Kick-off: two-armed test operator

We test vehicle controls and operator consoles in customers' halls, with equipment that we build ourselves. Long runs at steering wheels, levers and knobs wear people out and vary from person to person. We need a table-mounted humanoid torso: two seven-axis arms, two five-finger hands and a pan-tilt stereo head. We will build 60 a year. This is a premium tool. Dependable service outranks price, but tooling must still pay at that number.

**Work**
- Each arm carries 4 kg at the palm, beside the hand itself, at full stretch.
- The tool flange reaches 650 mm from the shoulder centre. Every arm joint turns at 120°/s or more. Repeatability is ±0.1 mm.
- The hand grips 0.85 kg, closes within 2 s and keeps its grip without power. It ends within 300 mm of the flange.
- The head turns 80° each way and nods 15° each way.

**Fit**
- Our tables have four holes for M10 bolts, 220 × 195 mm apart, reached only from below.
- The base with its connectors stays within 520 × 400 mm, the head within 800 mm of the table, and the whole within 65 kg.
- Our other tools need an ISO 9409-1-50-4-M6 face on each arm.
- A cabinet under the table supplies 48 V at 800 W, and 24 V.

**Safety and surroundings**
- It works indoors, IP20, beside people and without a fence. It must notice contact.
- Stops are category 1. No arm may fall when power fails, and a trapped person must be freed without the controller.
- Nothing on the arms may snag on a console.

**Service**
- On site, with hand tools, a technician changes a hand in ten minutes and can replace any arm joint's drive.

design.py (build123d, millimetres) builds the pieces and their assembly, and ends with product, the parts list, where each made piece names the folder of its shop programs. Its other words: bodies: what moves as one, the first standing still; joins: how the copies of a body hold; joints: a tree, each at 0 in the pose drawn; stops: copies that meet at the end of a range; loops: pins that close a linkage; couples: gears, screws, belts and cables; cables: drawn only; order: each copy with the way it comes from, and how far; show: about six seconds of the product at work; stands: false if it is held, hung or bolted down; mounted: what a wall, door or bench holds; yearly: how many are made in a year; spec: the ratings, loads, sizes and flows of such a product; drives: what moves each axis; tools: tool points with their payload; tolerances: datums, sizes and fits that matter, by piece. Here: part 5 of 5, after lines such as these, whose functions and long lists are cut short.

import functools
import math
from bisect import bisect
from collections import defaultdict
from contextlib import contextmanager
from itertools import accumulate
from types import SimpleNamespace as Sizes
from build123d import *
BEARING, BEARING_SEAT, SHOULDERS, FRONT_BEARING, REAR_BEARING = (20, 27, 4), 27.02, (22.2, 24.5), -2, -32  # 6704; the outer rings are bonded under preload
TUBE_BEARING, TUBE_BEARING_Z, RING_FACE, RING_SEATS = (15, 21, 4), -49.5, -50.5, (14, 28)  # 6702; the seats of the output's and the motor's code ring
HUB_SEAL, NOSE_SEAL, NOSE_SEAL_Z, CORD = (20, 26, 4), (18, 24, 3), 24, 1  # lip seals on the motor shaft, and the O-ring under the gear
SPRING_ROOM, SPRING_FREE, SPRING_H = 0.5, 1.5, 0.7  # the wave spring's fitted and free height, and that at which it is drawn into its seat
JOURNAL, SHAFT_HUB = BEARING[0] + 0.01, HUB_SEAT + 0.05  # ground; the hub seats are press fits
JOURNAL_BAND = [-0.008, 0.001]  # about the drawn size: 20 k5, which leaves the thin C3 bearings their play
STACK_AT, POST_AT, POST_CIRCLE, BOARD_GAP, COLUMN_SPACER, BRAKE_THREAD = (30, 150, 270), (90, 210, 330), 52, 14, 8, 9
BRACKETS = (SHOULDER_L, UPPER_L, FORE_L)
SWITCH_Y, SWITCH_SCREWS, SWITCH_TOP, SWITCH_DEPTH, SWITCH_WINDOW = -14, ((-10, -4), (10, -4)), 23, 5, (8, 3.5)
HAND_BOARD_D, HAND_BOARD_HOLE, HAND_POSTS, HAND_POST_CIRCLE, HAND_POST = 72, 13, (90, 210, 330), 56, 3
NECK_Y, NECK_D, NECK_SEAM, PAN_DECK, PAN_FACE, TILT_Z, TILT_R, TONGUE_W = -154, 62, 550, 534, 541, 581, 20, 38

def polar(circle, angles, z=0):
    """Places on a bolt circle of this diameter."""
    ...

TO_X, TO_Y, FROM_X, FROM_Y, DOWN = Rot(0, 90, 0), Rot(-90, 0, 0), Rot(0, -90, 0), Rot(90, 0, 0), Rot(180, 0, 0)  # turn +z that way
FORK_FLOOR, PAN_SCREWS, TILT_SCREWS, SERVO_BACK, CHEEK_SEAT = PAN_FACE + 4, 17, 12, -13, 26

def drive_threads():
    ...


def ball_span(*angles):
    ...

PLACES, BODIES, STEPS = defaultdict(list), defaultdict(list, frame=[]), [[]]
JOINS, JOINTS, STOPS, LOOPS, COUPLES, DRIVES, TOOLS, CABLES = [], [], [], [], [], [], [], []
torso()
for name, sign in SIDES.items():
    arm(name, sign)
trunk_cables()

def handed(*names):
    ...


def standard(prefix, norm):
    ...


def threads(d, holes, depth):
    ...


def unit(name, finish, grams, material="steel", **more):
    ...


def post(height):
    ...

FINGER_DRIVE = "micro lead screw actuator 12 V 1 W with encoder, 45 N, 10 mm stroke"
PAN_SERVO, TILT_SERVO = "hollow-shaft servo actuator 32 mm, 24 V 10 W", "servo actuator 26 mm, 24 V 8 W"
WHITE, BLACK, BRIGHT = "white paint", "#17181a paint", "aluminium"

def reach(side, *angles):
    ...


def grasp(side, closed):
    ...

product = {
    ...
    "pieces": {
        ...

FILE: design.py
        "Strain relief": unit("split snap-in strain relief for a 16 hole", "black plastic", 0.8, "PA6"),
        **{name: unit(f"rotary shaft lip seal {d}x{outer}x{width}", "black rubber", 1.2, "rubber NBR") for name, (d, outer, width) in (("Hub seal", HUB_SEAL), ("Nose seal", NOSE_SEAL))},
        "Grommet": unit("snap-in rubber grommet 10 x 8", "black rubber", 0.3, "rubber EPDM"),
        **{f"{name} {ring} ring": unit(f"sealed ball bearing {kind}-2RS C3, {d}x{outer}x{width}", "steel", grams)
           for name, kind, (d, outer, width), grams in (("Bearing", 6704, BEARING, 3), ("Tube bearing", 6702, TUBE_BEARING, 2)) for ring in ("inner", "outer")},
        "Wave spring": unit(f"wave spring washer 27 x 23.5 x 0.25, three waves, free height {SPRING_FREE}, bearing preload", "spring steel", 0.5, flexible=True),
        "Motor code ring": unit("magnetic code ring 38 mm, absolute", "blackened steel", 14),
        "Output code ring": unit("magnetic code ring 25 mm, absolute", "blackened steel", 6),
        "Encoder reader": unit("dual absolute encoder read head 3.3 V, 19 bit, on posts", "green plastic", 14, "FR4"),
        "Release switch": unit("flat brake release rocker switch 24 V 1 A, two ways, springs back to off", "black plastic", 5, "PA6", threads=threads(2, [Pos(x, y, SWITCH_TOP) for x, y in SWITCH_SCREWS], 5)),
        "Contact block": unit("spring contact block 20 mm, 6 poles of 3 A, with a keyed socket on its back", "black plastic", 6, "PA6"),
        "Finger drive": unit(FINGER_DRIVE, "blackened steel", 17, threads=threads(1.6, drive_threads(), 3.5)),
        "Drive rod": unit(FINGER_DRIVE, "steel", 2),
        "Thumb bush": unit("flanged sintered bronze bush 6x10x12", "bronze", 4.5, "sintered bronze"),
        "Ball pin": unit("ball pin 4 with grooved shank 2, hardened", "steel", 0.35),
        **{name: unit(f"{name.lower()} {ball_span(0, 0, 0):.1f}, steel rod with two POM snap cups for 4 balls", "black plastic", 0.6, "acetal (POM)") for name in handed("ball link")},
        "Pan servo": unit(PAN_SERVO, "black plastic", 70),
        "Pan servo output": unit(PAN_SERVO, BRIGHT, 12, threads=threads(2.5, polar(PAN_SCREWS, STACK_AT, PAN_FACE), 6)),
        "Tilt servo": unit(TILT_SERVO, "black plastic", 60, threads=threads(2.5, [Pos(x, 0, SERVO_BACK) * DOWN for x in (-8, 8)], 6)),
        "Tilt servo output": unit(TILT_SERVO, BRIGHT, 6, threads=threads(2.5, polar(TILT_SCREWS, STACK_AT, TONGUE_W / 2), 6)),
        "Camera": unit("USB 2 camera 5 V 2 W with lens", "black plastic", 70, "aluminium"),
        **{name: unit(f"M16 panel connector with its plug, {poles}", "nickel", 45, "brass", threads=[{"male": True, "d": 16, "pitch": 1.5, "from": [0, 0, 0], "to": [0, 0, -14]}])
           for name, poles in (("Arm socket", "2 poles of 16 A and 6 of 5 A"), ("Head socket", "19 poles of 1 A"))},
        "Socket nut": {"bought": "ISO4035 M16x1.5"},
        "Terminal block": unit("feed-through terminal block, 8 poles, for the stop circuit and I/O", "#2f9e4f plastic", 25, "PA6"),
        "Post 45": post(45), "Post 105": post(105),
        **{f"Spacer {h}": unit(f"aluminium spacer {d} x {h}", BRIGHT, round(0.05 * h, 1), "aluminium") for d, h in ((6, BOARD_GAP), *((6, b.pear.spacer) for b in BRACKETS), (5, HAND_POST))},
        **{f"{use} pin {size}": unit(f"grooved pin with head {size}, hardened", "steel", grams) for use, size, grams in (("Link", "2x3", 0.12), ("Link", "2x6", 0.2), ("Link", "2.5x8", 0.4), ("Pivot", "3x10", 0.7))},
        **{f"Hinge pin 2x{n}": unit(f"grooved pin 2x{n}, half length, hardened", "steel", round(0.025 * n, 2)) for n in (10, 16)},
        **{f"Crank pin 2x{n}": unit(f"hardened and ground dowel pin 2x{n}, 0.01 oversize", "steel", round(0.025 * n, 2)) for n in (4, 10, 16)},
        **standard("Screw", "ISO4762"), **standard("Button screw", "ISO7380"), **standard("Tapping screw", "TAPPING"), **standard("Dowel", "ISO2338"),
        **{f"Screw {size}": {"bought": f"ISO4762 {size} 12.9"} for size in ("M3x12", "M3x30", "M3x35", "M4x40")}},  # on the gears' outputs and cases, and on the tool collars
    "tolerances": {"Motor shaft": {"features": [{"at": [JOURNAL / 2, 0, z + BEARING[2] / 2], "size": JOURNAL_BAND} for z in (FRONT_BEARING, REAR_BEARING)]}},
    "bodies": dict(BODIES),
    "joins": JOINS,
    "joints": JOINTS,
    "stops": STOPS,
    "loops": LOOPS,
    "couples": COUPLES,
    "drives": DRIVES,
    "tools": TOOLS,
    # Rails, all from the controller's cabinet, which holds the mains supply, its earth, the fuses and the braking resistor. The robot sees extra-low voltage only.
    # The cabinet's stop button and the terminal block's stop circuit give a category 1 stop: the drives ramp down within their peak torque, and after 0.5 s the safety relay cuts the 48 V
    # and the switched 24 V, and with them all 34 drives. The brakes hang on the switched 24 V, which no motor can feed back. Leads of several thin cores are drawn as one
    #   48 V, fused at 12 A for each arm (sockets 1 and 2; two red and two black cores, 6 A to a core and a contact of 6.5 A), from drive board to drive board. Each board drives one motor
    #   with up to 12 A (six cores), and makes its gate drivers' 12 V from this rail, only while the switched 24 V is there.
    #   Switched 24 V, fused at 3 A for each arm (orange core, contacts of 3.5 A): seven brakes of 0.25 A (blue leads), and on through the changer's contacts the hand's drives, up to 1 A.
    #   Standing 24 V, fused at 1 A (brown core): 3.3 V for each controller and encoder reader (grey leads).
    #   Enabling 24 V, fused at 1 A (purple core): the release rockers (thin blue leads). It is dead unless the cabinet's key stands at service, its enabling button is held and the 48 V is off.
    #   A rocker then feeds a brake's coil with no controller, one way for a bend and the other way for the roll after it; that on the hatch serves both axes 1.
    #   It also shorts that motor's windings, so that the link sinks slowly.
    #   The CAN bus (yellow and green) ends on the hand board; every node has its crystal. The thin black core returns the 24 V rails, beside the two thick ones.
    #   Socket 3: switched 24 V fused at 1 A and the servo bus to the pan and tilt servos, USB with 5 V 0.5 A to each camera, and the stop circuit (green cable).
    "cables": CABLES,
    "order": STEPS[0],
    "show": [
        {"move": {**reach("right", -60, 5, 10, 105, -50, -75, 155), **reach("left", 30, 0, 25, -105, -130, -70, 20), **grasp("right", 0.1), **grasp("left", 0.1), "tilt": 18}, "seconds": 3},
        {"move": {**grasp("right", 1), **grasp("left", 1)}, "seconds": 1},
        {"move": {**reach("right", -70, 25, 15, 95, -50, -80, 175), **reach("left", 25, 10, 5, -105, -130, -45, 55), "pan": -25}, "seconds": 2}],
    "stands": False,
    "mounted": ["Base plate-1"],
    "spec": {"grams": 57000, "volts": 48, "watts": 800, "ip": 20},  # the mass is an estimate: two arms of 17 kg, two hands of 1.3 kg, the body and its plate
}
